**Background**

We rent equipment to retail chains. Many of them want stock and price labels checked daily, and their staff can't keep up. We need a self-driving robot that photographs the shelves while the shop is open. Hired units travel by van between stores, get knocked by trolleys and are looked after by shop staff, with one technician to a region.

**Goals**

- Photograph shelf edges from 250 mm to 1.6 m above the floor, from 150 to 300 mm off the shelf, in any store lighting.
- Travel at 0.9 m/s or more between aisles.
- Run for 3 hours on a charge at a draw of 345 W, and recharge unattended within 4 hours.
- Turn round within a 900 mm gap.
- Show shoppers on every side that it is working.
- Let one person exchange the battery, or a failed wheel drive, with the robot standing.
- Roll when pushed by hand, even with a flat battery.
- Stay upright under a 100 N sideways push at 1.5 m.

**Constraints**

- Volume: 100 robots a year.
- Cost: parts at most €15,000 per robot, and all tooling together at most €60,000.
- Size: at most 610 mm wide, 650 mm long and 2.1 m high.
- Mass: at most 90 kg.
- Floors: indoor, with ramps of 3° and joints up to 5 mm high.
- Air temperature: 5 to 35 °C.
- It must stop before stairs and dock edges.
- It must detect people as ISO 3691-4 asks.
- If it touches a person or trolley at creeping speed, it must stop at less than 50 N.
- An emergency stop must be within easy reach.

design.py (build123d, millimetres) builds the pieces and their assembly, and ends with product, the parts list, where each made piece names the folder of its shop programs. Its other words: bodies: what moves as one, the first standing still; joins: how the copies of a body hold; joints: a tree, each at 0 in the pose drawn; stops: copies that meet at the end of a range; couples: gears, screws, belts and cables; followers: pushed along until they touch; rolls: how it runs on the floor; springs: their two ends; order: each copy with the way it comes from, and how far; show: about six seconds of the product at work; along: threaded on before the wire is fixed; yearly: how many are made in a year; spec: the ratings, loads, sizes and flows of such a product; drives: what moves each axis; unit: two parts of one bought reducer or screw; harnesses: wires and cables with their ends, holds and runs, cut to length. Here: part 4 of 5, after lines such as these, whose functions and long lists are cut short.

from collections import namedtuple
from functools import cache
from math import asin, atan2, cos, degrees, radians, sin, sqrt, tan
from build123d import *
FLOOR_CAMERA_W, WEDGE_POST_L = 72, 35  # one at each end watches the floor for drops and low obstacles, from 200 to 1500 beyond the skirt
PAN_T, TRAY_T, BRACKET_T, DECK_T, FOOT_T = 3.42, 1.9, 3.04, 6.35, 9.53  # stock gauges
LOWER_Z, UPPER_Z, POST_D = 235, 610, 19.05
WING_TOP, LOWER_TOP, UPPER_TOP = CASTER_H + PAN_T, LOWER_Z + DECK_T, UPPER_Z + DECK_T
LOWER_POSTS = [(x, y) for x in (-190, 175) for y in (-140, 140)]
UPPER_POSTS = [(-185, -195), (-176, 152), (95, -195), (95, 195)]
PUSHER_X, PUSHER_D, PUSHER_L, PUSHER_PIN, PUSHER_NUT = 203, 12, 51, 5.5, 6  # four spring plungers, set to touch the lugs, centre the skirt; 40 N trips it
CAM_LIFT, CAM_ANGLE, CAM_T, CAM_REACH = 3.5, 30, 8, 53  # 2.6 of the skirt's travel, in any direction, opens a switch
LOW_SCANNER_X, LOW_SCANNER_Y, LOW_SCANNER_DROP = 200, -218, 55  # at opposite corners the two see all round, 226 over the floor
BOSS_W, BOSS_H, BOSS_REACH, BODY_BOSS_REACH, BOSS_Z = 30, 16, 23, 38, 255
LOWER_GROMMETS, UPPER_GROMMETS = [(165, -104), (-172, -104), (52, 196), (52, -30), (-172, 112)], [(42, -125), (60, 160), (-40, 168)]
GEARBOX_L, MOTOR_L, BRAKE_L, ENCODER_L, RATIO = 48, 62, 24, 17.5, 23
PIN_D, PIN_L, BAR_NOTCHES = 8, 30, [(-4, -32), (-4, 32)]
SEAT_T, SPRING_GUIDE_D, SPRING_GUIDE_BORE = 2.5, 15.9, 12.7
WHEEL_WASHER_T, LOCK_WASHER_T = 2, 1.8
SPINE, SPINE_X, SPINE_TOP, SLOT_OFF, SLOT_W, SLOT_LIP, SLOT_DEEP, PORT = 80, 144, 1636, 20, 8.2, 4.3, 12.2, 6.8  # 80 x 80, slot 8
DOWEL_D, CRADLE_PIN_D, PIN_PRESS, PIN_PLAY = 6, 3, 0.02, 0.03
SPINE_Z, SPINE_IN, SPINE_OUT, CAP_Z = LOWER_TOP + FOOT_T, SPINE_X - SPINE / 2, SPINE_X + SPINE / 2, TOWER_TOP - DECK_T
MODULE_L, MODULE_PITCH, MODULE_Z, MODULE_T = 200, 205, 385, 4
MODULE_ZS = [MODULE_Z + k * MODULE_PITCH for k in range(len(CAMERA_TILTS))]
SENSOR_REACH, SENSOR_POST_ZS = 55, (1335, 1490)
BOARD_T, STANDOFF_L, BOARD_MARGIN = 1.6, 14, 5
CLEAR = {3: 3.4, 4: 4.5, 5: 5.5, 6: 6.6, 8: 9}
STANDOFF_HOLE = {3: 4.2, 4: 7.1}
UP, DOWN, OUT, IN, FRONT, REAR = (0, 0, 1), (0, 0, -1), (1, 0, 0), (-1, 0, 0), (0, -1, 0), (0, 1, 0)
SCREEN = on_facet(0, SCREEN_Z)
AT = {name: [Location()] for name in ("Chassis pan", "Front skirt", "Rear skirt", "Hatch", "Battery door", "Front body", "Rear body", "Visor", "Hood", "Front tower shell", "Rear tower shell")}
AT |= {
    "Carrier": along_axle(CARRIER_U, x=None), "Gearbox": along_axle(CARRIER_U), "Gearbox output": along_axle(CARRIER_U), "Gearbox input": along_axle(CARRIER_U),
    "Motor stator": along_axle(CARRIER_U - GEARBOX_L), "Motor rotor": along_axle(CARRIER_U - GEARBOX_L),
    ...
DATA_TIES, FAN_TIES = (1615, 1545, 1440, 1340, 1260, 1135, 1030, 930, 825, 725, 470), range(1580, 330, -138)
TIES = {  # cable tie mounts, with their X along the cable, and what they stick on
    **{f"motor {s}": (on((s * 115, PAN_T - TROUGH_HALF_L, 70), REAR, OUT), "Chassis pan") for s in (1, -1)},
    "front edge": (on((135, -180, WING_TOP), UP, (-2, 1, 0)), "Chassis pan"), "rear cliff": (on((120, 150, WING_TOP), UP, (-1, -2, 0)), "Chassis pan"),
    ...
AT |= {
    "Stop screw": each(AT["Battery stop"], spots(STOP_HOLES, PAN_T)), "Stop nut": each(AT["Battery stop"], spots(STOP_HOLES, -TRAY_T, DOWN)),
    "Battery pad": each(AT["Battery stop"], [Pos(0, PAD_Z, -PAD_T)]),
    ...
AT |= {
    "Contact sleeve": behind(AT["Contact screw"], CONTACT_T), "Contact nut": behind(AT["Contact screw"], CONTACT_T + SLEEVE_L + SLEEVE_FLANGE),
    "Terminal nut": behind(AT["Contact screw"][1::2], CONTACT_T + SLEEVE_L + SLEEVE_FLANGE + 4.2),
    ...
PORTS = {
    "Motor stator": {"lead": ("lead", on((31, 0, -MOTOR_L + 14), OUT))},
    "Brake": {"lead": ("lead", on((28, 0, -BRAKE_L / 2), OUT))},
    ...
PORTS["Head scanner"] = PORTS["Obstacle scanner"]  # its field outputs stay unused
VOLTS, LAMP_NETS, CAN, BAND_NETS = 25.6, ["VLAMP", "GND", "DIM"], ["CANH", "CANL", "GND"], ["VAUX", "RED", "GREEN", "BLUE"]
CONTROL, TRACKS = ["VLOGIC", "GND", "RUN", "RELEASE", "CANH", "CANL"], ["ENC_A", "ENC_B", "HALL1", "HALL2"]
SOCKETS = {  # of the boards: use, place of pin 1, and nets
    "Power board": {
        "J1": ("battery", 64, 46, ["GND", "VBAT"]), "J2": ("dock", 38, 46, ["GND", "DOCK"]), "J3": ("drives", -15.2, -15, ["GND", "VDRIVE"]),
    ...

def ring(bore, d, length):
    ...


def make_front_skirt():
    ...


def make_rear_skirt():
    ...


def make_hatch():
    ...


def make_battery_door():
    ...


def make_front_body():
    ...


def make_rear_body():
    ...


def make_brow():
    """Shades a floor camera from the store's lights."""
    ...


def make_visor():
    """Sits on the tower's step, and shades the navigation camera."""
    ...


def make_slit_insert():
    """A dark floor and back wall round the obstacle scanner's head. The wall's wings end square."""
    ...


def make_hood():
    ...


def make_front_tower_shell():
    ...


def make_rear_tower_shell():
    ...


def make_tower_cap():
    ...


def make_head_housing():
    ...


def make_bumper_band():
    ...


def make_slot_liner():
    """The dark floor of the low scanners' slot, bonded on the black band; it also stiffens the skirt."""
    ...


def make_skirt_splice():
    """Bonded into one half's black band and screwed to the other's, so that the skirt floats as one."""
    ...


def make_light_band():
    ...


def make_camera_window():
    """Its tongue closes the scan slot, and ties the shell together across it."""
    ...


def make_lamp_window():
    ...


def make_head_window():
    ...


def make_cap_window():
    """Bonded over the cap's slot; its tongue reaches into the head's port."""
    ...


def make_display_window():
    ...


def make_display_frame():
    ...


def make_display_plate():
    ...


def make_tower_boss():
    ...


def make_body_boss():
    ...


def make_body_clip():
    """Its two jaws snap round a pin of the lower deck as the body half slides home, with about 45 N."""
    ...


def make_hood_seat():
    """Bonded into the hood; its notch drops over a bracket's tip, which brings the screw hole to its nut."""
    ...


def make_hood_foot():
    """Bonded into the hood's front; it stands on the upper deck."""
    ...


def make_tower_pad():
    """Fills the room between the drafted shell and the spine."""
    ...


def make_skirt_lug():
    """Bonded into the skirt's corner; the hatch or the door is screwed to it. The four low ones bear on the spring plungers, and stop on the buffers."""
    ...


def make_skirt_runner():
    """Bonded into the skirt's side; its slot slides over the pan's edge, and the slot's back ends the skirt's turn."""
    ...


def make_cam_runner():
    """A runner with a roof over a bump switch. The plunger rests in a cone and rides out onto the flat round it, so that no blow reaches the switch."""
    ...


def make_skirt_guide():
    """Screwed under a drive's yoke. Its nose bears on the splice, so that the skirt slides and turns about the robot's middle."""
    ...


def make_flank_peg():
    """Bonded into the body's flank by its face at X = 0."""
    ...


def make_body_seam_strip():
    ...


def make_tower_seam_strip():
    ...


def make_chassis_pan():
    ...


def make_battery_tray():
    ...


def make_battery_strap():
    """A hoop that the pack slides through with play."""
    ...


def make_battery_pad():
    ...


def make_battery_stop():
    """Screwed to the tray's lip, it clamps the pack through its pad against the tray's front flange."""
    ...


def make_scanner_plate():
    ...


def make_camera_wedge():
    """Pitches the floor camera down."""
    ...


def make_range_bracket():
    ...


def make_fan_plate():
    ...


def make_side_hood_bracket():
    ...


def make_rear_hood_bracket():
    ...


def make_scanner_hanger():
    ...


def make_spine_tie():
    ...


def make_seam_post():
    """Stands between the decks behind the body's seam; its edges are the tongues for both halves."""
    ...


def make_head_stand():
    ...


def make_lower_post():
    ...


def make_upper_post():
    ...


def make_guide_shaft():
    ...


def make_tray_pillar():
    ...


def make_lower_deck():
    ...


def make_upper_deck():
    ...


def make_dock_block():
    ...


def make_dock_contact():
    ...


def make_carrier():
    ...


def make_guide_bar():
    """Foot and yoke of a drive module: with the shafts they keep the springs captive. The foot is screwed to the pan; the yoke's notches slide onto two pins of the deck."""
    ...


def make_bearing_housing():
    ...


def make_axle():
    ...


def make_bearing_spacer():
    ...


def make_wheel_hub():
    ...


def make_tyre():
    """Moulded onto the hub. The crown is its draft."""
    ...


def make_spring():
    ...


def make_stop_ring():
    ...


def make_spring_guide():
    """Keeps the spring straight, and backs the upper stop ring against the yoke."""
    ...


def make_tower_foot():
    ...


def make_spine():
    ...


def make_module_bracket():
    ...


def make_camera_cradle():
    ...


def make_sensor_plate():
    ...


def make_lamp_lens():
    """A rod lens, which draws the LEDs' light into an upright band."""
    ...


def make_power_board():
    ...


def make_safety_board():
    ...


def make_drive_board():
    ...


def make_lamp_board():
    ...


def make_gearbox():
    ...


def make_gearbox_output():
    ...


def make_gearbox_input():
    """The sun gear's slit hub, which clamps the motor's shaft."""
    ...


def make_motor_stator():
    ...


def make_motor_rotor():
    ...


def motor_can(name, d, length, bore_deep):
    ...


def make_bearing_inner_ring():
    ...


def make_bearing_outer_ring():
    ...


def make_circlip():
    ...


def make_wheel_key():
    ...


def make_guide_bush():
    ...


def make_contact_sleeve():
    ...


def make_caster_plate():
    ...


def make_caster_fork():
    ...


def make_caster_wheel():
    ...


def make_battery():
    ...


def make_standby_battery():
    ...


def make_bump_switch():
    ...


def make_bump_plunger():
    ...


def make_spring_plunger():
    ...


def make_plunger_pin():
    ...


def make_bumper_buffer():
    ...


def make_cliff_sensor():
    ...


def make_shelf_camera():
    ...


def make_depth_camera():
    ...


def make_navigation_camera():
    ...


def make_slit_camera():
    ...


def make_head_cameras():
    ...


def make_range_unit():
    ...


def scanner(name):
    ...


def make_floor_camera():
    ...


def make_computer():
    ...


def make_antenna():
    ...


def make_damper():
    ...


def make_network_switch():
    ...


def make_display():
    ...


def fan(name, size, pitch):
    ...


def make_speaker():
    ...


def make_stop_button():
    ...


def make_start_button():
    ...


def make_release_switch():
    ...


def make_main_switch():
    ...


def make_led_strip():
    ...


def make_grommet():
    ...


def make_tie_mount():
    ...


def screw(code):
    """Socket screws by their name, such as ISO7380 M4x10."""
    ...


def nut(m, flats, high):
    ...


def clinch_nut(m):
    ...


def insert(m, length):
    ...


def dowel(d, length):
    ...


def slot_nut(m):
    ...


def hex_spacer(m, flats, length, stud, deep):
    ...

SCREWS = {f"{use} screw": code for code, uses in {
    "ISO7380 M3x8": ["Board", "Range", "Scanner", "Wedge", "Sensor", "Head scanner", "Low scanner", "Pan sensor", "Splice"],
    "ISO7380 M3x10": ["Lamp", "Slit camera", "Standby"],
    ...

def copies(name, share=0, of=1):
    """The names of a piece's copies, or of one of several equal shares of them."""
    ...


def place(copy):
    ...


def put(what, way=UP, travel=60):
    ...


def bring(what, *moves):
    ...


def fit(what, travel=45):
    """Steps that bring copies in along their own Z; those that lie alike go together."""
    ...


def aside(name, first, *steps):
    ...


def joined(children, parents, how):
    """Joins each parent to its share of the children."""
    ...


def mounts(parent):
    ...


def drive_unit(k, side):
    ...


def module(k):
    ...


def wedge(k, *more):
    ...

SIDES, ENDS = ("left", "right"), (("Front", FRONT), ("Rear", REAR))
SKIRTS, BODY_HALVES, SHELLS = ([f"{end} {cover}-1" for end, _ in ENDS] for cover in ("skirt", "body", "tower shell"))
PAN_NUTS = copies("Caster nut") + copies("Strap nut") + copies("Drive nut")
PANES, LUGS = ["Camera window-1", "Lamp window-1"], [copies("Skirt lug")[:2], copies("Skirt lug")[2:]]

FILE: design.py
JOINS = [
    *joined("Guide bush", "Carrier", "press"), *joined("Bearing inner ring", "Axle", "press"), *joined("Circlip", "Bearing housing", "snap"),
    *joined("Gearbox input", "Motor rotor", "clamp"), *joined("Stop ring", 2 * copies("Guide shaft"), "press"), *joined("Foot dowel", "Tower foot", "press"),
    *joined("Deck pin", "Lower deck", "press"), *joined("Cradle pin", "Module bracket", "press"), *joined("Body clip", copies("Deck pin", 1, 2), "snap"),
    *joined("Tyre", "Wheel hub", "overmould"), *joined("Battery pad", "Battery stop", "glue"),
    *[[copy, f"{parent}-1", "glue"] for copy, (_, parent) in zip(copies("Tie mount"), TIES.values())],
    # These nuts and standoffs are clinched: the plate flows into their undercut
    *joined(copies("Board standoff") + copies("Cover standoff") + copies("Foot nut"), "Lower deck", "press"),
    *joined(PAN_NUTS, "Chassis pan", "press"), *joined("Stop nut", "Battery tray", "press"),
    *joined("Cap nut", "Head stand", "press"), *joined("Hood nut", copies("Side hood bracket") + copies("Rear hood bracket"), "press"),
    # Inserts are knurled, and melted in
    *joined("Dock insert", "Dock block", "press"), *joined("Head insert", "Head housing", "press"), *joined("Frame insert", "Display frame", "press"),
    *joined("Tower insert", copies("Tower boss")[1::2], "press"), *joined("Body insert", "Body boss", "press"), *joined("Wedge insert", "Camera wedge", "press"),
    *joined("Hatch insert", "Skirt lug", "press"), *joined("Splice insert", "Skirt splice", "press"),
    *joined("Skirt splice", copies("Bumper band")[::-1], "glue"), *joined("Hood seat", "Hood", "glue"), *joined("Hood foot", "Hood", "glue"),
    *joined("Skirt runner", SKIRTS, "glue"), *joined("Cam runner", SKIRTS, "glue"), *joined(LUGS[0], SKIRTS[0], "glue"), *joined(LUGS[1], SKIRTS[1], "glue"),
    *joined("Body seam strip", BODY_HALVES, "glue"), *joined("Tower seam strip", [SHELLS[0], PANES[1]], "glue"), *joined("Cap window", "Tower cap", "glue"),
    *joined("Bumper band", SKIRTS, "glue"), *joined("Slot liner", "Bumper band", "glue"),
    *joined("Body boss", BODY_HALVES, "glue"), *joined("Body clip", BODY_HALVES, "glue"), *joined("Flank peg", BODY_HALVES, "glue"),
    *joined("Brow", BODY_HALVES, "glue"), *joined("LED strip", "Light band", "glue"),
    *joined("Tower boss", SHELLS, "glue"), *joined("Tower pad", SHELLS, "glue"), *joined(PANES, SHELLS, "glue"), *joined("Visor", SHELLS[0], "glue"),
    *joined("Head window", "Head housing", "glue"), *joined("Display frame", "Hood", "glue"), *joined("Display window", "Display frame", "glue"),
]

ORDER = [
    {"put": ["Chassis pan-1"]}, *fit(PAN_NUTS), *fit(mounts("Chassis pan")), put("Lower post"), *fit("Pan post screw", 18),
    *[step for n in (1, 2, 3, 4) for step in fit([f"Spring plunger-{n}", f"Plunger pin-{n}"], 60)], *fit("Plunger nut"), *fit("Bumper buffer"),
    *[put([f"Bump {part}-{n}" for part in ("switch", "plunger")]) for n in (1, 2)], put("Cliff sensor"), *fit("Pan sensor screw"),
    *[put([f"Caster {part}-{n}" for part in ("plate", "fork", "wheel")], DOWN, 110) for n in (1, 2, 3, 4)], *fit("Caster screw", 110),
    aside("dock", "Dock block", *fit("Dock insert"), *fit("Dock contact"), *fit("Contact sleeve"), *fit("Contact screw"), *fit("Contact nut"), *fit("Terminal nut"),
          *fit("Main switch", 60), *fit("Breaker screw")),
    put("@dock"), *fit("Dock screw"),
    put("Tray pillar"), aside("tray", "Battery tray", *fit("Stop nut")), put("@tray", UP, 150), put("Battery strap", UP, 130), *fit("Strap screw"),
    aside("lower deck", "Lower deck", put("Board standoff", DOWN), put("Cover standoff", DOWN), *fit("Foot nut"), *fit("Deck pin"), put(copies("Grommet")[:len(LOWER_GROMMETS)]),
          put("Standby battery"), *fit("Standby screw"), *fit("Scanner post"), put("Low scanner", DOWN, 90), put("Scanner plate", DOWN),
          *fit("Low scanner screw"), *fit("Scanner plate screw"),
          aside("range unit", "Range bracket", *fit("Range unit"), *fit("Range screw")), put("@range unit", DOWN), *fit("Range bracket screw"),
          put("Upper post"), *fit("Upper post screw"), *fit(mounts("Lower deck"))),
    put("@lower deck", UP, 120), *fit("Lower deck screw"),
    put("Power board"), put("Safety board"), put("Drive board"), *fit("Board screw"),
    put("Fan plate"), *fit("Fan plate screw"), *fit("Base fan"), *fit("Speaker"), *fit("Fan screw", 15), *fit(mounts("Fan plate"), 15),
    aside("tower", "Spine", aside("foot", "Tower foot", put("Foot dowel", DOWN)), put("@foot", DOWN), *fit("Spine screw"),
          put(copies("Tie slot nut") + copies("Shell slot nut") + copies("Module slot nut") + copies("Sensor slot nut"), UP, SPINE_TOP - SPINE_Z),
          *fit(mounts("Spine")),
          aside("stand", "Head stand", *fit("Cap nut", 20)), put("@stand"), *fit("Stand screw", 25), *fit("Tower fan", 90), *fit("Tower fan screw"),
          *[step for k in range(len(MODULE_ZS)) for step in (module(k), put(f"@module {k + 1}", OUT))], *fit("Module screw", 80),
          *fit("Sensor post"), aside("sensors", "Sensor plate", *fit("Depth camera"), *fit("Navigation camera"), *fit("Sensor screw")),
          put("@sensors", FRONT), *fit("Sensor plate screw"),
          aside("head", "Head housing", *fit("Head insert"), bring("Head window", (-15, 0, 0), (0, 0, -130)),
                bring("Head scanner", (-4, 0, 0), (0, 0, -130)), *fit("Head scanner screw")),
          aside("cap", "Tower cap", put("Head cameras"), *fit("Head camera screw"), put("@head"), *fit("Head screw"), put("Cap window")),
          put("@cap"), *fit("Cap screw")),
    bring("@tower", (0, 0, 30), (300, 0, 0)), *fit("Foot bolt", 75),
    # A drive module slides in from the side, and out again for service once its two screws and two plugs are undone.
    *[step for k, (side, way) in enumerate(zip(SIDES, (OUT, IN))) for step in (drive_unit(k, side), put(f"@{side} drive", way, 300))], *fit("Drive screw"),
    aside("upper deck", "Upper deck", put(copies("Grommet")[len(LOWER_GROMMETS):]), *fit(mounts("Upper deck")), put("Network switch", DOWN), *fit("Switch screw"),
          put("Slit camera"), *fit("Slit camera screw"),
          aside("hanger", "Scanner hanger", put("Obstacle scanner"), *fit("Scanner screw"), wedge(0), put("@wedge 1", DOWN), *fit("Wedge screw")),
          wedge(1, *fit("Wedge post")), put("@wedge 2", DOWN), *fit("Wedge post screw"),
          put("@hanger", DOWN), *fit("Hanger screw"), put("Slit insert"), *fit("Slit insert screw")),
    bring("@upper deck", (0, 0, 80), (-450, 0, 0)), *fit("Upper deck screw"), put("Spine tie", IN), *fit("Tie screw", 20),
    *[step for n, copy in enumerate(copies("Side hood bracket") + copies("Rear hood bracket"), 1)
      for step in (aside(f"hood bracket {n}", copy, *fit(f"Hood nut-{n}")), put(f"@hood bracket {n}"))],
    *fit("Hood bracket screw"), *fit("Damper"), put("Computer", UP, 150), *fit("Computer screw"), *fit("Antenna"),
    put("Seam post", IN), *fit("Seam post screw", 20),
    *[step for k, (_, way) in enumerate(ENDS) for step in (
        aside(f"shell {k + 1}", SHELLS[k], *fit(PANES[k], -20), put(copies("Tower seam strip", k, 2), IN, 20), put(copies("Tower pad", k, 2), OUT, 20),
              put(copies("Tower boss", k, 2)[0], way), put(copies("Tower boss", k, 2)[1]), *fit(copies("Tower insert", k, 2))),
        put(f"@shell {k + 1}", way, 300))],
    *fit("Shell screw"), *fit("Shell foot screw"), *fit("Shell top screw"),
    *[step for n, (_, way) in enumerate(ENDS, 1) for step in (
        aside(f"light band {n}", f"Light band-{n}", put(f"LED strip-{n}")), put(f"@light band {n}", way, 300))],
    *fit("Band screw", 20),
    *[step for k, (_, way) in enumerate(ENDS) for step in (
        aside(f"skirt {k + 1}", SKIRTS[k], *fit([f"Skirt runner-{k + 1}", f"Cam runner-{k + 1}"]), put(LUGS[k], -Vector(way)), put(copies("Bumper band", k, 2)),
              aside(f"splice {k + 1}", f"Skirt splice-{2 - k}", *fit(copies("Splice insert", 1 - k, 2))), put(f"@splice {k + 1}"), put(copies("Slot liner", k, 2))),
        {**put(f"@skirt {k + 1}", way, 360), "aside": {f"Bump plunger-{k + 1}": [0, 0, -CAM_LIFT]}})],  # the cam's ramp presses the plunger down
    *fit("Splice screw"), *fit("Hatch insert"),
    put("Battery", REAR, 560), aside("battery stop", "Battery stop", put("Battery pad", FRONT)), put("@battery stop", REAR, 80), *fit("Stop screw", 80),
    put("Hatch", FRONT), put("Battery door", REAR), *fit("Hatch screw"),
    *[step for k, (_, way) in enumerate(ENDS) for step in (
        aside(f"body {k + 1}", BODY_HALVES[k], put(copies("Body boss", k, 2) + copies("Body clip", k, 2), -Vector(way)), *fit(copies("Body insert", k, 2)),
              put(copies("Body seam strip", k, 2), OUT), put(copies("Flank peg", k, 2), IN), put(copies("Brow", k, 2), way)),
        put(f"@body {k + 1}", way, 300))],
    put("Visor", FRONT), *fit("Body top screw"),
    aside("hood", "Hood", aside("frame", "Display frame", *fit("Frame insert")), put("@frame", -Plane(SCREEN).z_dir), *fit("Display window"),
          *fit("Display"), *fit("Display plate"), *fit("Display screw"), *fit("Stop button"), *fit("Release switch"), *fit("Start button"), *fit("Panel nut"),
          *fit("Hood seat"), put("Hood foot", REAR), *fit(mounts("Hood") + mounts("Display plate"))),
    bring("@hood", (0, 0, 220), (-450, 0, 0)), *fit("Hood screw"),  # its two cables are plugged before it is let down
]

# ================================================================ wiring
# Rails; the pack gives 24 to 29 V, which the units sold for 24 V take
#   VBAT    25.6 V, 25 A   battery, through one pole of the main switch, to power board J1; 21 A with all at their ratings, 29 A for seconds
#   DOCK    29 V, 12 A     dock contacts, through the other pole, to power board J2; on through a 15 A fuse, an ideal diode and a relay to VBAT
#   VDRIVE  25.6 V, 20 A   power board J3 to safety board J1
#   VMOTOR  25.6 V, 2x10 A safety board J2, J3 to each drive board's J1; either stop button cuts it, and the start button restores it
#   VLOGIC  25.6 V, 1 A    safety board J10, J11 to each drive board's J4, for controller and encoder; no stop cuts it
#   RUN     23 V, 3 mA     beside VLOGIC, through both relays and both bump switches, which the controllers bridge to back off; without it the bridges are off and the brakes fall in
#   LOOP    25.6 V, 2 A    safety board: relay coils, low scanners, cliff sensors, the floor cameras' outputs, and the standby battery's charger
#   RELEASE 24 V, 0.6 A    standby battery, through the key switch, to both brakes: a stopped or dead robot can be pushed
#   VPC     25.6 V, 7.5 A  power board J4 to the computer, whose USB sockets give 5 V to the display and seven cameras
#   VNET    25.6 V, 5 A    power board J5 to the network switch, which gives 48 V PoE to seven shelf cameras and two scanners
#   VLAMP   25.6 V, 2x3 A  power board J6, J7 to two chains of seven lamp boards, dimmed by DIM1 and DIM2
#   VAUX    25.6 V, 2 A    power board J8, J9 to the LED strips, J10 to J12 to the fans, J13 to the range unit
# Drivers and inputs
#   motors and brakes: drive board J2; encoders with Hall tracks: drive board J3 (harnesses "Left motor", "Right motor")
#   wheel speed: encoder and Hall tracks pass on from drive board J4 to safety board J10, J11 ("Left control", "Right control")
#   safety board, drive boards, range unit and computer: CAN ("Safety CAN", "Left control", "Right control", "Range unit", "Riser")
#   stop buttons in series, start button, release switch: safety board J4 ("Hood", "Riser"); standby battery: J13 ("Standby")
#   obstacle scanner, low scanners: safety board J5 to J7 ("Front stops", "Front scanner", "Rear scanner")
#   floor cameras' switching outputs: safety board J16, J17 ("Front stops", "Rear stop")
#   bump switches, cliff sensors: safety board J8, J9, J14, J15 ("Front edge", "Rear edge", "Front cliff", "Rear cliff")
#   shelf cameras, head scanner: network switch; depth, navigation and head cameras: computer ("Tower data")
#   speaker ("Riser"), display, floor, side and rear cameras: computer, each by a cable of its name
POWER, SAFETY, PC, HUB = "Power board-1", "Safety board-1", "Computer-1", "Network switch-1"
LAN, USB = {"kind": "Cat6 slim patch cable", "d": 3.6, "amps": 0.1}, {"kind": "USB cable", "d": 3.4, "amps": 0.6}
CUT_LIST = {  # free length of each stretch, in the order of a harness's runs
    "Battery": [120, 62, 64, 75, 145, 185, 76, 135, 185], "Left motor": [115, 140, 165, 295, 145, 100], "Right motor": [115, 140, 165, 295, 100, 135],
    "Riser": [125, 110, 135, 165, 150, 95, 215, 295, 175, 95, 125, 155, 120],
    "Tower data": [145, 120, 90, 72, 106, 102, 82, 127, 106, 102, 106, 102, 185, 170, 95, 95, 95, 95, 100, 200, 140, 105, 195, 115, 110, 105, 105, 110, 115, 125, 140,
                   145, 145, 150],
    "Hood": [300, 225, 120, 190, 275, 415], "Front edge": [85, 105, 340], "Rear edge": [75, 110, 320], "Front cliff": [110, 210], "Rear cliff": [135, 360],
    "Drive supply": [130], "Left supply": [200], "Right supply": [85], "Left control": [165], "Right control": [80], "Safety CAN": [70], "Standby": [115],
    "Front scanner": [125, 230], "Rear scanner": [265], "Front stops": [200, 120, 95, 170, 120, 155], "Rear stop": [205, 85, 305], "Range unit": [120, 245],
    "Front band": [135, 180], "Rear band": [125, 135], "Base fans": [150, 150, 150, 115], "Tower fan": [125, 139, 139, 139, 139, 139, 139, 139, 139, 139, 185],
    "Lamp feed": [155, 155, 160, 160], "Lamp link": [55], "Scanner data": [100], "Computer data": [210], "Floor camera": [290], "Rear floor camera": [220],
    "Side camera": [195], "Rear camera": [175], "Display": [120, 465],
}


def port(copy, name="lead"):
    kind, at = PORTS[copy.rpartition("-")[0]][name]
    mouth = Plane(place(copy) * at)
    return {"on": copy, "by": kind, "at": list(mouth.origin), "out": list(mouth.z_dir), "row": list(mouth.x_dir), "keyed": f"label: {name}"}


def socket(board, ref):
    return {"board": board, "ref": ref, "keyed": f"label: {board} {ref}"}


def tie(label, d):
    """A tie round a bundle of diameter d and its mount's bridge."""
    mount = Plane(TIES[label][0])
    return {"tie": f"Tie mount-{list(TIES).index(label) + 1}", "at": list(mount.origin + mount.z_dir * (5.6 + d / 2)), "along": list(mount.x_dir)}


def post_tie(n, z, d):
    """A tie round a bundle and an upper post, on the side toward the middle."""
    foot = Vector(UPPER_POSTS[n - 1])
    return {"tie": f"Upper post-{n}", "at": list(foot - foot.normalized() * ((POST_D + d) / 2 + 0.1) + Vector(0, 0, z)), "along": UP}


def low_post_tie(n, d):
    """A tie round a bundle and a lower post, on the side toward the pack."""
    x, y = LOWER_POSTS[n - 1]
    return {"tie": f"Lower post-{n}", "at": [x + (POST_D + d) / 2 + 0.1, y, (WING_TOP + LOWER_Z) / 2], "along": UP}


def breakout(at, along):
    return {"at": at, "along": list(Vector(along).normalized())}


def pins(a, b, nets, size, colours, amps, first=1):
    """Wires from the pins of end a, in turn, to those of end b from its pin first on."""
    return [[net, f"{a}.{k + 1}", f"{b}.{k + first}", f"{size} {colour}", amps] for k, (net, colour) in enumerate(zip(nets, colours.split()))]


def harness(name, after, ends, runs, holds=None, wires=(), cables=(), covers=None):
    """runs: ends and holds by name, and points that the fitter leads them by. covers: by the number of the run."""
    lengths, laid = iter(CUT_LIST.get(name.rstrip(" 0123456789"), [])), []
    for k, run in enumerate(runs):
        via = [word for stop in run[:-1] for word in ((stop, next(lengths, 0)) if isinstance(stop, str) else (list(stop),))] + [run[-1]]
        laid.append({"via": via, "cover": covers[k]} if k in (covers or {}) else via)
    return {"name": name, "after": after, "ends": ends, "holds": holds or {}, "runs": laid, "wires": list(wires), "cables": list(cables)}


def link(name, after, a, b, way, wires=None, cable=None, cover=None):
    """A harness without branches; way lists its points and holds."""
    holds = {f"tie{k}": stop for k, stop in enumerate(way) if isinstance(stop, dict)}
    run = ["a", *[f"tie{k}" if isinstance(stop, dict) else stop for k, stop in enumerate(way)], "b"]
    return harness(name, after, {"a": a, "b": b}, [run], holds, pins("a", "b", *wires) if wires else [], [{**cable, "from": "a", "to": "b"}] if cable else [], cover and {0: cover})


def through(grommet, z, dx=0, dy=0):
    """Points below and above a grommet in the deck at z."""
    return [(grommet[0] + dx, grommet[1] + dy, z + dz) for dz in (-8, DECK_T + 8)]


def motor_harness(n, s):
    board, x = f"Drive board-{n}", AT["Drive board"][n - 1].position.X
    signals = zip(SOCKETS["Drive board"]["J3"][3], "red black yellow green blue white brown grey".split())
    return harness(
        f"{SIDES[n - 1].title()} motor", "Drive screw-1",
        {"motor": port(f"Motor stator-{n}"), "brake": port(f"Brake-{n}"), "encoder": port(f"Encoder-{n}"), "power": socket(board, "J2"), "signal": socket(board, "J3")},
        [["motor", (s * 64, -80, 66), "pan"], ["brake", (s * 42, -82, 74), "pan"], ["encoder", (s * 26, -84, 80), "pan"],
         ["pan", (s * 158, -102, 90), (s * 168, -103, 130), *through(LOWER_GROMMETS[n - 1], LOWER_Z), "split"], ["split", (x - 23 + s * 18, -160, 312), "power"], ["split", (x + 20 + s * 14, -168, 296), "signal"]],
        {"pan": tie(f"motor {s}", 8.6), "split": breakout((s * 135, -135, 305), (-s, -0.8, 0))},
        pins("motor", "power", "UVW", "AWG18 silicone", "yellow green blue", 4.2) + pins("brake", "power", ["VBRAKE", "BRAKE"], "AWG18 silicone", "red black", 0.3, 4),
        [{"kind": "8x0.08 screened robot cable", "d": 4.2, "from": "encoder", "to": "signal",
          "cores": [[net, str(k), str(k), colour, 0.05] for k, (net, colour) in enumerate(signals, 1)]}], {3: "braid"})


def battery_harness():
    rings = {name: {"on": nut, "by": "ring M4", "at": list((place(nut) * Pos(0, 0, 3.2)).position), "out": IN, "row": FRONT}
             for name, nut in (("minus", "Contact nut-2"), ("plus", "Contact nut-4"))}
    return harness(
        "Battery", "Board screw-1",
        {"battery": {**port("Battery-1", "out"), "after": "Battery-1"}, "pole1": port("Main switch-1", "pack"), "pole2": port("Main switch-1", "dock"),
         "supply": socket(POWER, "J1"), "dock": socket(POWER, "J2"), **rings},
        [["battery", (34, 238, 190), (42, 216, 177), "rise"], ["plus", (62, 242, 155), "join"], ["minus", (62, 242, 135), "join"],
         ["join", (54, 192, 172), "rise"], ["pole1", (112, 182, 148), (65, 182, 172), "rise"], ["pole2", (125, 170, 146), (62, 174, 166), "rise"],
         ["rise", *through(LOWER_GROMMETS[2], LOWER_Z, -4), "split"], ["split", (20, 172, 335), "supply"], ["split", (25, 192, 345), (-15, 172, 330), "dock"]],
        {"join": breakout((58, 212, 150), (-0.1, -1, 0.4)), "rise": breakout((48, 196, 212), UP), "split": breakout((46, 194, 285), UP)},
        [["PACK", "battery.2", "pole1.1", "AWG10 silicone red", 21], ["VBAT", "pole1.2", "supply.2", "AWG10 silicone red", 21], ["GND", "battery.1", "supply.1", "AWG10 silicone black", 21],
         ["CONTACT", "plus.1", "pole2.1", "AWG12 silicone orange", 12], ["DOCK", "pole2.2", "dock.2", "AWG12 silicone orange", 12], ["GND", "minus.1", "dock.1", "AWG12 silicone black", 12]],
        covers={6: "braid"})


def edge_harness(n, corner, hold, way):
    """A bump switch and the cliff sensor beside it."""
    nets = SOCKETS["Safety board"][f"J{n + 7}"][3]
    return harness(
        f"{ENDS[n - 1][0]} edge", "Board screw-1", {"bump": port(f"Bump switch-{n}"), "cliff": port(f"Cliff sensor-{n}"), "board": socket(SAFETY, f"J{n + 7}")},
        [["bump", "tie"], ["cliff", corner, "tie"], ["tie", *way, "board"]], {"tie": hold},
        pins("bump", "board", nets[:4], "AWG24", "orange orange violet violet", 0.01) + pins("cliff", "board", nets[4:], *CLIFF_WIRES, 5), covers={2: "braid"})


def front_stops_harness():
    return harness(
        "Front stops", "Upper deck screw-1",
        {"scanner": port("Obstacle scanner-1", "stop"), "camera": port("Floor camera-1", "stop"), "a": socket(SAFETY, "J5"), "b": socket(SAFETY, "J16")},
        [["scanner", (18, -153, 594), (65, -155, 580), "upper"], ["camera", (55, -205, 545), "upper"], ["upper", "lower", (65, -150, 350), "split"], ["split", (16, -15, 315), "a"], ["split", (14, 20, 315), "b"]],
        {"upper": post_tie(3, 490, 6), "lower": post_tie(3, 400, 6), "split": breakout((30, -65, 340), (-0.3, 1, -0.1))},
        pins("scanner", "a", *SCANNER_WIRES["J5"]) + pins("camera", "b", *SCANNER_WIRES["J16"]), covers={2: "braid"})


def hood_plug(way, mate):
    return {"by": "Micro-Fit 2x4", "at": [-10, 185, 715], "out": way, "row": REAR, "mates": mate}


def hood_harness():
    """Its slack loop lets the hood stand 250 higher while the plug is parted. Each contact of the rear stop button is in series with one of the front button."""
    nets, size, colours, amps = HOOD_WIRES
    buttons = {"stop": "Stop button-1", "front": "Stop button-2", "start": "Start button-1", "release": "Release switch-1"}
    plugged = ["stop.1", "front.2", "stop.3", "front.4", "start.1", "start.2", "release.1", "release.2"]
    return harness(
        "Hood", mounts("Hood")[0], {**{name: port(copy, "plug") for name, copy in buttons.items()}, "plug": {**hood_plug(IN, "Riser.hood"), "after": "@hood"}},
        [["front", (128, -142, 765), (84, -125, 800), (74, -50, 848), "join"], ["join", (60, 105, 830), (10, 160, 785), "stop"], ["join", (70, 88, 864), "roof"],
         ["release", (66, 160, 785), (62, 122, 845), "roof"], ["start", (39, -65, 850), (62, 80, 862), "roof"],
         ["roof", (-110, 125, 850), (-165, 150, 790), (-110, 175, 725), "plug"]], {"join": breakout((74, 40, 862), REAR), "roof": tie("buttons", 5.6)},
        [[net, pin, f"plug.{k}", f"{size} {colour}", amps] for k, (net, pin, colour) in enumerate(zip(nets, plugged, colours.split()), 1)]
        + [[f"LINK{k}", f"stop.{2 * k}", f"front.{2 * k - 1}", f"{size} {colour}", amps] for k, colour in ((1, "orange"), (2, "grey"))], covers={5: "braid"})


def riser_harness():
    return harness(
        "Riser", "Antenna-1",
        {"feed": socket(POWER, "J4"), "net": socket(POWER, "J5"), "bus": socket(POWER, "J14"), "loop": socket(SAFETY, "J4"), "speaker": port("Speaker-1"),
         "hub": port(HUB, "power"), "hood": hood_plug(OUT, "Hood.plug"), **{name: port(PC, name) for name in ("power", "can", "audio")}},
        [["feed", (-48, 104, 320), "low"], ["net", (-30, 102, 315), "low"], ["bus", (-40, 86, 320), "low"], ["loop", (-24, 50, 330), "low"], ["low", "lower", "upper"],
         ["speaker", (20, 228, 425), "upper"], ["upper", (55, 165, 565), (-95, 95, 585), "hub"], ["upper", *through(UPPER_GROMMETS[1], UPPER_Z), "top"],
         ["top", (-22, 140, 677), "power"], ["top", (-42, 148, 679), "can"], ["top", (-65, 152, 681), "audio"], ["top", (5, 160, 695), (35, 175, 715), "hood"]],
        {"low": breakout((0, 120, 360), (1, 0.7, 0.7)), "lower": post_tie(4, 440, 7.4), "upper": post_tie(4, 530, 7), "top": breakout((25, 160, 675), IN)},
        pins("feed", "power", ["VPC", "GND"], "AWG18 silicone", "red black", 4.7) + pins("net", "hub", ["VNET", "GND"], "AWG20 silicone", "red black", 1.8)
        + pins("bus", "can", *CAN_WIRES) + pins("loop", "hood", *HOOD_WIRES)
        + pins("speaker", "audio", ["SPK+", "SPK-"], "AWG24", "white grey", 0.6), covers={2: "twisted", 4: "braid", 7: "braid", 9: "twisted", 11: "braid"})


def data_harness():
    """Each camera's cable joins the trunk at the next tie on its way to the upper deck."""
    trunk = [f"t{z}" for z in DATA_TIES]
    cameras = {f"camera{n}": port(f"Shelf camera-{n}", "lan") for n in range(1, len(MODULE_ZS) + 1)} | {"scanner": port("Head scanner-1", "lan")}
    hub = {f"lan{n}": port(HUB, f"lan{n}") for n in range(3, 11)}
    sensors = {"head": "Head cameras-1", "depth": "Depth camera-1", "navigation": "Navigation camera-1"}
    return harness(
        "Tower data", "Antenna-1", {**cameras, **hub, **{name: port(copy, "usb") for name, copy in sensors.items()}, **{f"{name}_in": port(PC, name) for name in sensors}},
        [["scanner", (204, -62, 1752), (175, -62, 1722), "top"], ["head", (192, -78, 1752), (168, -78, 1722), "top"], ["top", *trunk[:-1]],
         ["depth", (145, -104, 1450), (118, -70, 1395), trunk[3]], ["navigation", (150, -106, 1346), (128, -78, 1310), trunk[4]],
         *[[f"camera{n}", (138, -65, MODULE_ZS[n - 1] - 16), trunk[k]] for n, k in ((7, 1), (6, 3), (5, 5), (4, 7), (3, 9))],
         [trunk[-2], (122, -62, 650), (95, -62, 603), "deck"], ["camera2", (110, -72, 588), "deck"], ["camera1", (132, -60, 410), trunk[-1], (112, -56, 565), "deck"],
         *[["deck", name] for name in hub], *[[trunk[-2], (98, -70 + 8 * k, 684), f"{name}_in"] for k, name in enumerate(sensors)]],
        {"top": breakout((140, -62, 1695), (-1, 0.2, -1.4)), "deck": tie("network", 12.3),
         **{name: tie(f"data {z}", d) for name, z, d in zip(trunk, DATA_TIES, (7, 7.3, 7.3, 9.4, 10.3, 11.2, 11.2, 12, 12, 12.8, 3.6))}},
        cables=[{**LAN, "from": a, "to": b} for a, b in zip(cameras, hub)] + [{**USB, "from": name, "to": f"{name}_in"} for name in sensors])


CAN_WIRES, FAN_WIRES = (CAN, "AWG24", "yellow green black", 0.05), (["VAUX", "GND"], "AWG24", "red black", 0.13)
LAMP_WIRES, BAND_WIRES = ("AWG24", "red black white", 1.75), (BAND_NETS, "AWG24", "black red green blue", 0.3)
HOOD_WIRES = (SOCKETS["Safety board"]["J4"][3], "AWG24", "yellow orange violet grey yellow blue red white", 0.6)
SCANNER_WIRES = {ref: (SOCKETS["Safety board"][ref][3], "AWG24", "red black white grey green blue", 0.17) for ref in ("J5", "J6", "J7", "J16", "J17")}
CLIFF_WIRES = ("AWG24", "red black white", 0.04)
HARNESSES = [
    battery_harness(), motor_harness(1, 1), motor_harness(2, -1), riser_harness(), data_harness(),
    hood_harness(), front_stops_harness(),
    edge_harness(1, (205, -188, 116), tie("front edge", 5.1), [(75, -110, 160), *through(LOWER_GROMMETS[3], LOWER_Z, -3, -5), (35, -28, 292)]),
    edge_harness(2, (-205, 186, 118), low_post_tie(2, 5.1), [*through(LOWER_GROMMETS[4], LOWER_Z, -5, -3), (-168, 80, 320), (-155, 10, 320)]),
    link("Front cliff", "Board screw-1", port("Cliff sensor-3"), socket(SAFETY, "J14"),
         [(-200, -175, 122), low_post_tie(1, 3), *through(LOWER_GROMMETS[1], LOWER_Z, -8, -2), (-165, -75, 295)], (SOCKETS["Safety board"]["J14"][3], *CLIFF_WIRES), cover="twisted"),
    link("Rear cliff", "Board screw-1", port("Cliff sensor-4"), socket(SAFETY, "J15"),
         [(205, 186, 116), (150, 180, 116), tie("rear cliff", 3), (75, 75, 160), *through(LOWER_GROMMETS[3], LOWER_Z, -3, 5), (35, 0, 292)],
         (SOCKETS["Safety board"]["J15"][3], *CLIFF_WIRES), cover="twisted"),
    link("Drive supply", "Board screw-1", socket(POWER, "J3"), socket(SAFETY, "J1"), [(-76, 65, 320)], (["GND", "VDRIVE"], "AWG12 silicone", "black red", 9.2)),
    *[link(f"{side.title()} supply", "Board screw-1", socket(SAFETY, f"J{n + 1}"), socket(f"Drive board-{n}", "J1"), [point],
           (2 * [f"V{side.upper()}>VMOTOR"] + 2 * ["GND"], "AWG18 silicone", "red red black black", 2.1))  # two wires share each pole
      for n, side, point in zip((1, 2), SIDES, ((-5, -80, 325), (-76, -78, 298)))],
    *[link(f"{side.title()} control", "Board screw-1", socket(SAFETY, f"J{n + 9}"), socket(f"Drive board-{n}", "J4"), [point],
           (CONTROL + [f"{side.upper()}_{net}>{net}" for net in TRACKS], "AWG24", "red black white orange yellow green blue brown grey violet", 0.3), cover="twisted")
      for n, side, point in zip((1, 2), SIDES, ((42, -72, 306), (-36, -78, 292)))],
    link("Safety CAN", "Board screw-1", socket(POWER, "J15"), socket(SAFETY, "J12"), [(-47, 50, 285)], CAN_WIRES, cover="twisted"),
    link("Standby", "Board screw-1", port("Standby battery-1", "plug"), socket(SAFETY, "J13"), [(-175, 35, 305)], (SOCKETS["Safety board"]["J13"][3], "AWG24", "red black orange", 0.6)),
    link("Front scanner", "Board screw-1", port("Low scanner-1"), socket(SAFETY, "J6"),
         [tie("front scanner", 4.8), *through(LOWER_GROMMETS[3], LOWER_Z, 6, -3), (30, -50, 288)], SCANNER_WIRES["J6"], cover="braid"),
    link("Rear scanner", "Board screw-1", port("Low scanner-2"), socket(SAFETY, "J7"),
         [(-168, 175, 196), (-168, 135, 205), *through(LOWER_GROMMETS[4], LOWER_Z), (-160, 75, 295)], SCANNER_WIRES["J7"], cover="braid"),
    link("Range unit", "Board screw-1", port("Range unit-1"), socket(POWER, "J13"),
         [(212, 214, 196), tie("range", 3.4), (85, 198, 208), *through(LOWER_GROMMETS[2], LOWER_Z, 7), (45, 150, 290)], (["VAUX", *CAN], "AWG24", "red yellow green black", 0.05), cover="twisted"),
    link("Front band", "Band screw-1", port("LED strip-1"), socket(POWER, "J8"), [(-210, -150, 250), tie("front band", 3.4), (-169, -15, 258), (-168, 45, 268), (-148, 64, 282)], BAND_WIRES),
    link("Rear band", "Band screw-1", port("LED strip-2"), socket(POWER, "J9"), [tie("rear band", 3.4), (40, 114, 280)], BAND_WIRES),
    harness("Base fans", mounts("Fan plate")[0], {"right": port("Base fan-1"), "left": port("Base fan-2"), "a": socket(POWER, "J10"), "b": socket(POWER, "J11")},
            [["right", (-65, 228, 394), (-15, 215, 375), "plate"], ["left", (65, 228, 394), (15, 215, 375), "plate"], ["plate", (-20, 208, 295), (-75, 175, 285), "a"], ["plate", (-40, 180, 292), "b"]],
            {"plate": tie("fans", 3.4)}, pins("right", "a", *FAN_WIRES) + pins("left", "b", *FAN_WIRES)),
    link("Tower fan", "Foot bolt-1", port("Tower fan-1"), socket(POWER, "J12"), [(124, 50, 1670), *[tie(f"fan {z}", 2.8) for z in FAN_TIES], (100, 54, 322), (10, 60, 305)], FAN_WIRES),
    harness("Lamp feed", "Foot bolt-1", {"a": socket(POWER, "J6"), "b": socket(POWER, "J7"), "inner": socket("Lamp board-1", "J1"), "outer": socket("Lamp board-2", "J1")},
            [["a", (35, 66, 282), "spine"], ["b", (35, 80, 282), "spine"], ["spine", (238, 38, 270), (260, 29, 286), "inner"], ["spine", (238, 62, 270), (262, 64, 286), "outer"]],
            {"spine": tie("lamps", 4.2)}, pins("a", "inner", ["VLAMP1>VLAMP", "GND", "DIM1>DIM"], *LAMP_WIRES) + pins("b", "outer", ["VLAMP2>VLAMP", "GND", "DIM2>DIM"], *LAMP_WIRES)),
    *[link(f"Lamp link {n}", "Module screw-1", socket(f"Lamp board-{n}", "J2"), socket(f"Lamp board-{n + 2}", "J1"), [tuple((at * Pos(MODULE_PITCH / 2, 0, 30)).position)],
           (LAMP_NETS, *LAMP_WIRES)) for n, at in enumerate(AT["Lamp board"][:-2], 1)],
    link("Rear stop", "Upper deck screw-1", port("Floor camera-2", "stop"), socket(SAFETY, "J17"),
         [(-80, 195, 535), (-150, 155, 520), post_tie(2, 480, 4), post_tie(2, 400, 4), (-130, 110, 360), (-20, 38, 345)], SCANNER_WIRES["J17"], cover="braid"),
    link("Scanner data", "Upper deck screw-1", port("Obstacle scanner-1", "lan"), port(HUB, "lan1"), [(-18, -146, 592)], cable=LAN),
    link("Computer data", "Antenna-1", port(HUB, "lan2"), port(PC, "lan"), [(10, -120, 582), *through(UPPER_GROMMETS[0], UPPER_Z, -2, 4), (42, -100, 650)], cable=LAN),
    link("Floor camera", "Antenna-1", port("Floor camera-1", "usb"), port(PC, "floor"), [(92, -222, 568), (55, -160, 570), *through(UPPER_GROMMETS[0], UPPER_Z, 5, -4), (52, -105, 678)], cable=USB),
    link("Rear floor camera", "Antenna-1", port("Floor camera-2", "usb"), port(PC, "rear floor"), [(-95, 220, 566), (-55, 178, 572), *through(UPPER_GROMMETS[2], UPPER_Z)], cable=USB),
    link("Side camera", "Antenna-1", port("Slit camera-1", "usb"), port(PC, "side"), [(-203, -55, 686), (-192, -125, 686), (-165, -150, 683)], cable=USB),
    link("Rear camera", "Antenna-1", port("Slit camera-2", "usb"), port(PC, "rear"), [(-55, 212, 686), (-120, 165, 680)], cable=USB),
    link("Display", mounts("Display plate")[0], port("Display-1", "usb"), {**port(PC, "display"), "after": "@hood"},  # with a slack loop like the hood's harness
         [(55, -150, 750), tie("display", 3.4), (-80, -165, 765), (-95, -80, 790), (-20, -30, 790), (50, 10, 735)], cable={**USB, "amps": 1}),
]


def placed(name, piece):
    return [at * piece for at in AT[name]]


if __name__ == "__main__":
    assembly = Compound(children=[
        *placed("Chassis pan", make_chassis_pan()),  # Chassis pan
        *placed("Front skirt", make_front_skirt()),  # Front skirt
        *placed("Rear skirt", make_rear_skirt()),  # Rear skirt
        *placed("Hatch", make_hatch()),  # Hatch

        *placed("Front body", make_front_body()),  # Front body
        *placed("Rear body", make_rear_body()),  # Rear body
        *placed("Brow", make_brow()),  # Brow
        *placed("Hood", make_hood()),  # Hood
        *placed("Front tower shell", make_front_tower_shell()),  # Front tower shell
        *placed("Rear tower shell", make_rear_tower_shell()),  # Rear tower shell
        *placed("Carrier", make_carrier()),  # Carrier
        *placed("Bearing housing", make_bearing_housing()),  # Bearing housing
        *placed("Axle", make_axle()),  # Axle
        *placed("Bearing spacer", make_bearing_spacer()),  # Bearing spacer
        *placed("Wheel hub", make_wheel_hub()),  # Wheel hub
        *placed("Tyre", make_tyre()),  # Tyre
        *placed("Guide shaft", make_guide_shaft()),  # Guide shaft
        *placed("Stop ring", make_stop_ring()),  # Stop ring
        *placed("Spring guide", make_spring_guide()),  # Spring guide
        *placed("Spring", make_spring()),  # Spring
        *placed("Tray pillar", make_tray_pillar()),  # Tray pillar
        *placed("Battery tray", make_battery_tray()),  # Battery tray
        *placed("Battery strap", make_battery_strap()),  # Battery strap
        *placed("Battery pad", make_battery_pad()),  # Battery pad
        *placed("Battery stop", make_battery_stop()),  # Battery stop
        *placed("Lower post", make_lower_post()),  # Lower post
        *placed("Upper post", make_upper_post()),  # Upper post
        *placed("Lower deck", make_lower_deck()),  # Lower deck
        *placed("Upper deck", make_upper_deck()),  # Upper deck
        *placed("Dock block", make_dock_block()),  # Dock block
        *placed("Range bracket", make_range_bracket()),  # Range bracket
        *placed("Fan plate", make_fan_plate()),  # Fan plate
        *placed("Power board", make_power_board()),  # Power board
        *placed("Safety board", make_safety_board()),  # Safety board
        *placed("Drive board", make_drive_board()),  # Drive board
        *placed("Bumper band", make_bumper_band()),  # Bumper band
        *placed("Light band", make_light_band()),  # Light band
        *placed("Skirt runner", make_skirt_runner()),  # Skirt runner
        *placed("Body boss", make_body_boss()),  # Body boss
        *placed("Tower boss", make_tower_boss()),  # Tower boss
        *placed("Skirt lug", make_skirt_lug()),  # Skirt lug
        *placed("Tower pad", make_tower_pad()),  # Tower pad
        *placed("Side hood bracket", make_side_hood_bracket()),  # Side hood bracket
        *placed("Rear hood bracket", make_rear_hood_bracket()),  # Rear hood bracket
        *placed("Display window", make_display_window()),  # Display window
        *placed("Display frame", make_display_frame()),  # Display frame
        *placed("Display plate", make_display_plate()),  # Display plate
        *placed("Scanner hanger", make_scanner_hanger()),  # Scanner hanger
        *placed("Slit insert", make_slit_insert()),  # Slit insert
        *placed("Tower foot", make_tower_foot()),  # Tower foot
        *placed("Spine", make_spine()),  # Spine
        *placed("Spine tie", make_spine_tie()),  # Spine tie
        *placed("Module bracket", make_module_bracket()),  # Module bracket
        *placed("Camera cradle", make_camera_cradle()),  # Camera cradle
        *placed("Sensor plate", make_sensor_plate()),  # Sensor plate
        *placed("Head stand", make_head_stand()),  # Head stand
        *placed("Tower cap", make_tower_cap()),  # Tower cap
        *placed("Head housing", make_head_housing()),  # Head housing
        *placed("Camera window", make_camera_window()),  # Camera window
        *placed("Lamp window", make_lamp_window()),  # Lamp window
        *placed("Dock contact", make_dock_contact()),  # Dock contact
        *placed("Lamp board", make_lamp_board()),  # Lamp board
        *placed("Lamp lens", make_lamp_lens()),  # Lamp lens
        *placed("Head window", make_head_window()),  # Head window
        *placed("Guide bar", make_guide_bar()),  # Guide bar
        *placed("Skirt splice", make_skirt_splice()),  # Skirt splice
        *placed("Slot liner", make_slot_liner()),  # Slot liner
        *placed("Visor", make_visor()),  # Visor
        *placed("Scanner plate", make_scanner_plate()),  # Scanner plate
        *placed("Camera wedge", make_camera_wedge()),  # Camera wedge
        *placed("Body clip", make_body_clip()),  # Body clip
        *placed("Hood seat", make_hood_seat()),  # Hood seat
        *placed("Hood foot", make_hood_foot()),  # Hood foot
        *placed("Battery door", make_battery_door()),  # Battery door
        *placed("Cam runner", make_cam_runner()),  # Cam runner
        *placed("Skirt guide", make_skirt_guide()),  # Skirt guide
        *placed("Seam post", make_seam_post()),  # Seam post
        *placed("Body seam strip", make_body_seam_strip()),  # Body seam strip
        *placed("Tower seam strip", make_tower_seam_strip()),  # Tower seam strip
        *placed("Cap window", make_cap_window()),  # Cap window
        *placed("Flank peg", make_flank_peg()),  # Flank peg
        *placed("Gearbox", make_gearbox()),  # Gearbox
        *placed("Gearbox output", make_gearbox_output()),  # Gearbox output
        *placed("Gearbox input", make_gearbox_input()),  # Gearbox input
        *placed("Motor stator", make_motor_stator()),  # Motor stator
        *placed("Motor rotor", make_motor_rotor()),  # Motor rotor
        *placed("Brake", motor_can("Brake", 52, BRAKE_L, BRAKE_L)),  # Brake
        *placed("Encoder", motor_can("Encoder", 44, ENCODER_L, 12)),  # Encoder
        *placed("Circlip", make_circlip()),  # Circlip
        *placed("Bearing outer ring", make_bearing_outer_ring()),  # Bearing outer ring
        *placed("Bearing inner ring", make_bearing_inner_ring()),  # Bearing inner ring
        *placed("Wheel key", make_wheel_key()),  # Wheel key
        *placed("Wheel washer", ring(CLEAR[6], 22, WHEEL_WASHER_T)),  # Wheel washer
        *placed("Wheel lock washer", ring(6.5, 10.8, LOCK_WASHER_T)),  # Wheel lock washer
        *placed("Guide bush", make_guide_bush()),  # Guide bush
        *placed("Spring seat", ring(13, 24, SEAT_T)),  # Spring seat
        *placed("Caster plate", make_caster_plate()),  # Caster plate
        *placed("Caster fork", make_caster_fork()),  # Caster fork
        *placed("Caster wheel", make_caster_wheel()),  # Caster wheel
        *placed("Caster nut", clinch_nut(6)),  # Caster nut
        *placed("Strap nut", clinch_nut(5)),  # Strap nut
        *placed("Battery", make_battery()),  # Battery
        *placed("Standby battery", make_standby_battery()),  # Standby battery
        *placed("Bump switch", make_bump_switch()),  # Bump switch
        *placed("Bump plunger", make_bump_plunger()),  # Bump plunger
        *placed("Spring plunger", make_spring_plunger()),  # Spring plunger
        *placed("Plunger pin", make_plunger_pin()),  # Plunger pin
        *placed("Plunger nut", nut(PUSHER_D, 18, PUSHER_NUT)),  # Plunger nut
        *placed("Bumper buffer", make_bumper_buffer()),  # Bumper buffer
        *placed("Cliff sensor", make_cliff_sensor()),  # Cliff sensor
        *placed("Release switch", make_release_switch()),  # Release switch
        *placed("Low scanner", scanner("Low scanner")),  # Low scanner
        *placed("Scanner post", hex_spacer(4, 8, LOW_SCANNER_DROP, 6, 8)),  # Scanner post
        *placed("Grommet", make_grommet()),  # Grommet
        *placed("Range unit", make_range_unit()),  # Range unit
        *placed("Speaker", make_speaker()),  # Speaker
        *placed("Base fan", fan("Base fan", 80, 71.5)),  # Base fan
        *placed("LED strip", make_led_strip()),  # LED strip
        *placed("Display", make_display()),  # Display
        *placed("Start button", make_start_button()),  # Start button
        *placed("Stop button", make_stop_button()),  # Stop button
        *placed("Computer", make_computer()),  # Computer
        *placed("Network switch", make_network_switch()),  # Network switch
        *placed("Obstacle scanner", scanner("Obstacle scanner")),  # Obstacle scanner
        *placed("Floor camera", make_floor_camera()),  # Floor camera
        *placed("Wedge post", hex_spacer(3, 5.5, WEDGE_POST_L, 6, 7)),  # Wedge post
        *placed("Slit camera", make_slit_camera()),  # Slit camera
        *placed("Foot dowel", dowel(DOWEL_D, 14)),  # Foot dowel
        *placed("Deck pin", dowel(PIN_D, PIN_L)),  # Deck pin
        *placed("Cradle pin", dowel(CRADLE_PIN_D, 8)),  # Cradle pin
        *placed("Foot nut", clinch_nut(8)),  # Foot nut
        *placed("Tie slot nut", slot_nut(6)),  # Tie slot nut
        *placed("Shell slot nut", slot_nut(4)),  # Shell slot nut
        *placed("Sensor post", hex_spacer(6, 13, SENSOR_REACH, 10, 12)),  # Sensor post
        *placed("Tower fan", fan("Tower fan", 60, 50)),  # Tower fan
        *placed("Cap nut", clinch_nut(5)),  # Cap nut
        *placed("Stop nut", clinch_nut(4)),  # Stop nut
        *placed("Drive nut", clinch_nut(6)),  # Drive nut
        *placed("Dock insert", insert(4, 8)),  # Dock insert
        *placed("Main switch", make_main_switch()),  # Main switch
        *placed("Hatch insert", insert(4, 8)),  # Hatch insert
        *placed("Splice insert", insert(3, 5)),  # Splice insert
        *placed("Wedge insert", insert(3, 5)),  # Wedge insert
        *placed("Body insert", insert(4, 8)),  # Body insert
        *placed("Tower insert", insert(4, 8)),  # Tower insert
        *placed("Hood nut", clinch_nut(4)),  # Hood nut
        *placed("Frame insert", insert(4, 8)),  # Frame insert
        *placed("Damper", make_damper()),  # Damper
        *placed("Antenna", make_antenna()),  # Antenna
        *placed("Module slot nut", slot_nut(6)),  # Module slot nut
        *placed("Shelf camera", make_shelf_camera()),  # Shelf camera
        *placed("Sensor slot nut", slot_nut(6)),  # Sensor slot nut
        *placed("Depth camera", make_depth_camera()),  # Depth camera
        *placed("Navigation camera", make_navigation_camera()),  # Navigation camera
        *placed("Head scanner", scanner("Head scanner")),  # Head scanner
        *placed("Head cameras", make_head_cameras()),  # Head cameras
        *placed("Head insert", insert(3, 5)),  # Head insert
        *placed("Tie mount", make_tie_mount()),  # Tie mount
        *placed("Contact sleeve", make_contact_sleeve()),  # Contact sleeve
        *placed("Contact nut", nut(4, 7, 3.2)),  # Contact nut
        *placed("Terminal nut", nut(4, 7, 3.2)),  # Terminal nut
        *placed("Panel nut", nut(22, 27, 4)),  # Panel nut
        *placed("Board standoff", ring(3, STANDOFF_HOLE[3], STANDOFF_L)),  # Board standoff
        *placed("Cover standoff", ring(4, STANDOFF_HOLE[4], BOSS_Z - LOWER_Z)),  # Cover standoff
        *placed("Wheel screw", screw(SCREWS["Wheel screw"])),  # Wheel screw
        *placed("Flange screw", screw(SCREWS["Flange screw"])),  # Flange screw
        *placed("Clamp screw", screw(SCREWS["Clamp screw"])),  # Clamp screw
        *placed("Motor screw", screw(SCREWS["Motor screw"])),  # Motor screw
        *placed("Guide screw", screw(SCREWS["Guide screw"])),  # Guide screw
        *placed("Drive screw", screw(SCREWS["Drive screw"])),  # Drive screw
        *placed("Caster screw", screw(SCREWS["Caster screw"])),  # Caster screw
        *placed("Strap screw", screw(SCREWS["Strap screw"])),  # Strap screw
        *placed("Pan post screw", screw(SCREWS["Pan post screw"])),  # Pan post screw
        *placed("Lower deck screw", screw(SCREWS["Lower deck screw"])),  # Lower deck screw
        *placed("Upper post screw", screw(SCREWS["Upper post screw"])),  # Upper post screw
        *placed("Upper deck screw", screw(SCREWS["Upper deck screw"])),  # Upper deck screw
        *placed("Band screw", screw(SCREWS["Band screw"])),  # Band screw
        *placed("Slit insert screw", screw(SCREWS["Slit insert screw"])),  # Slit insert screw
        *placed("Foot bolt", screw(SCREWS["Foot bolt"])),  # Foot bolt
        *placed("Cap screw", screw(SCREWS["Cap screw"])),  # Cap screw
        *placed("Stop screw", screw(SCREWS["Stop screw"])),  # Stop screw
        *placed("Dock screw", screw(SCREWS["Dock screw"])),  # Dock screw
        *placed("Contact screw", screw(SCREWS["Contact screw"])),  # Contact screw
        *placed("Range bracket screw", screw(SCREWS["Range bracket screw"])),  # Range bracket screw
        *placed("Range screw", screw(SCREWS["Range screw"])),  # Range screw
        *placed("Fan plate screw", screw(SCREWS["Fan plate screw"])),  # Fan plate screw
        *placed("Fan screw", screw(SCREWS["Fan screw"])),  # Fan screw
        *placed("Tower fan screw", screw(SCREWS["Tower fan screw"])),  # Tower fan screw
        *placed("Board screw", screw(SCREWS["Board screw"])),  # Board screw
        *placed("Hatch screw", screw(SCREWS["Hatch screw"])),  # Hatch screw
        *placed("Splice screw", screw(SCREWS["Splice screw"])),  # Splice screw
        *placed("Pan sensor screw", screw(SCREWS["Pan sensor screw"])),  # Pan sensor screw
        *placed("Breaker screw", screw(SCREWS["Breaker screw"])),  # Breaker screw
        *placed("Standby screw", screw(SCREWS["Standby screw"])),  # Standby screw
        *placed("Low scanner screw", screw(SCREWS["Low scanner screw"])),  # Low scanner screw
        *placed("Scanner plate screw", screw(SCREWS["Scanner plate screw"])),  # Scanner plate screw
        *placed("Wedge screw", screw(SCREWS["Wedge screw"])),  # Wedge screw
        *placed("Body top screw", screw(SCREWS["Body top screw"])),  # Body top screw
        *placed("Shell foot screw", screw(SCREWS["Shell foot screw"])),  # Shell foot screw
        *placed("Shell screw", screw(SCREWS["Shell screw"])),  # Shell screw
        *placed("Hood screw", screw(SCREWS["Hood screw"])),  # Hood screw
        *placed("Hood bracket screw", screw(SCREWS["Hood bracket screw"])),  # Hood bracket screw
        *placed("Display screw", screw(SCREWS["Display screw"])),  # Display screw
        *placed("Computer screw", screw(SCREWS["Computer screw"])),  # Computer screw
        *placed("Switch screw", screw(SCREWS["Switch screw"])),  # Switch screw
        *placed("Hanger screw", screw(SCREWS["Hanger screw"])),  # Hanger screw
        *placed("Scanner screw", screw(SCREWS["Scanner screw"])),  # Scanner screw
        *placed("Floor camera screw", screw(SCREWS["Floor camera screw"])),  # Floor camera screw
        *placed("Slit camera screw", screw(SCREWS["Slit camera screw"])),  # Slit camera screw
        *placed("Spine screw", screw(SCREWS["Spine screw"])),  # Spine screw
        *placed("Stand screw", screw(SCREWS["Stand screw"])),  # Stand screw
        *placed("Tie screw", screw(SCREWS["Tie screw"])),  # Tie screw
        *placed("Module screw", screw(SCREWS["Module screw"])),  # Module screw
        *placed("Camera screw", screw(SCREWS["Camera screw"])),  # Camera screw
        *placed("Cradle screw", screw(SCREWS["Cradle screw"])),  # Cradle screw
        *placed("Lamp screw", screw(SCREWS["Lamp screw"])),  # Lamp screw
        *placed("Sensor plate screw", screw(SCREWS["Sensor plate screw"])),  # Sensor plate screw
        *placed("Shell top screw", screw(SCREWS["Shell top screw"])),  # Shell top screw
        *placed("Sensor screw", screw(SCREWS["Sensor screw"])),  # Sensor screw
        *placed("Head scanner screw", screw(SCREWS["Head scanner screw"])),  # Head scanner screw
        *placed("Head screw", screw(SCREWS["Head screw"])),  # Head screw
        *placed("Head camera screw", screw(SCREWS["Head camera screw"])),  # Head camera screw
        *placed("Skirt guide screw", screw(SCREWS["Skirt guide screw"])),  # Skirt guide screw
        *placed("Seam post screw", screw(SCREWS["Seam post screw"])),  # Seam post screw
        *placed("Wedge post screw", screw(SCREWS["Wedge post screw"])),  # Wedge post screw
    ])
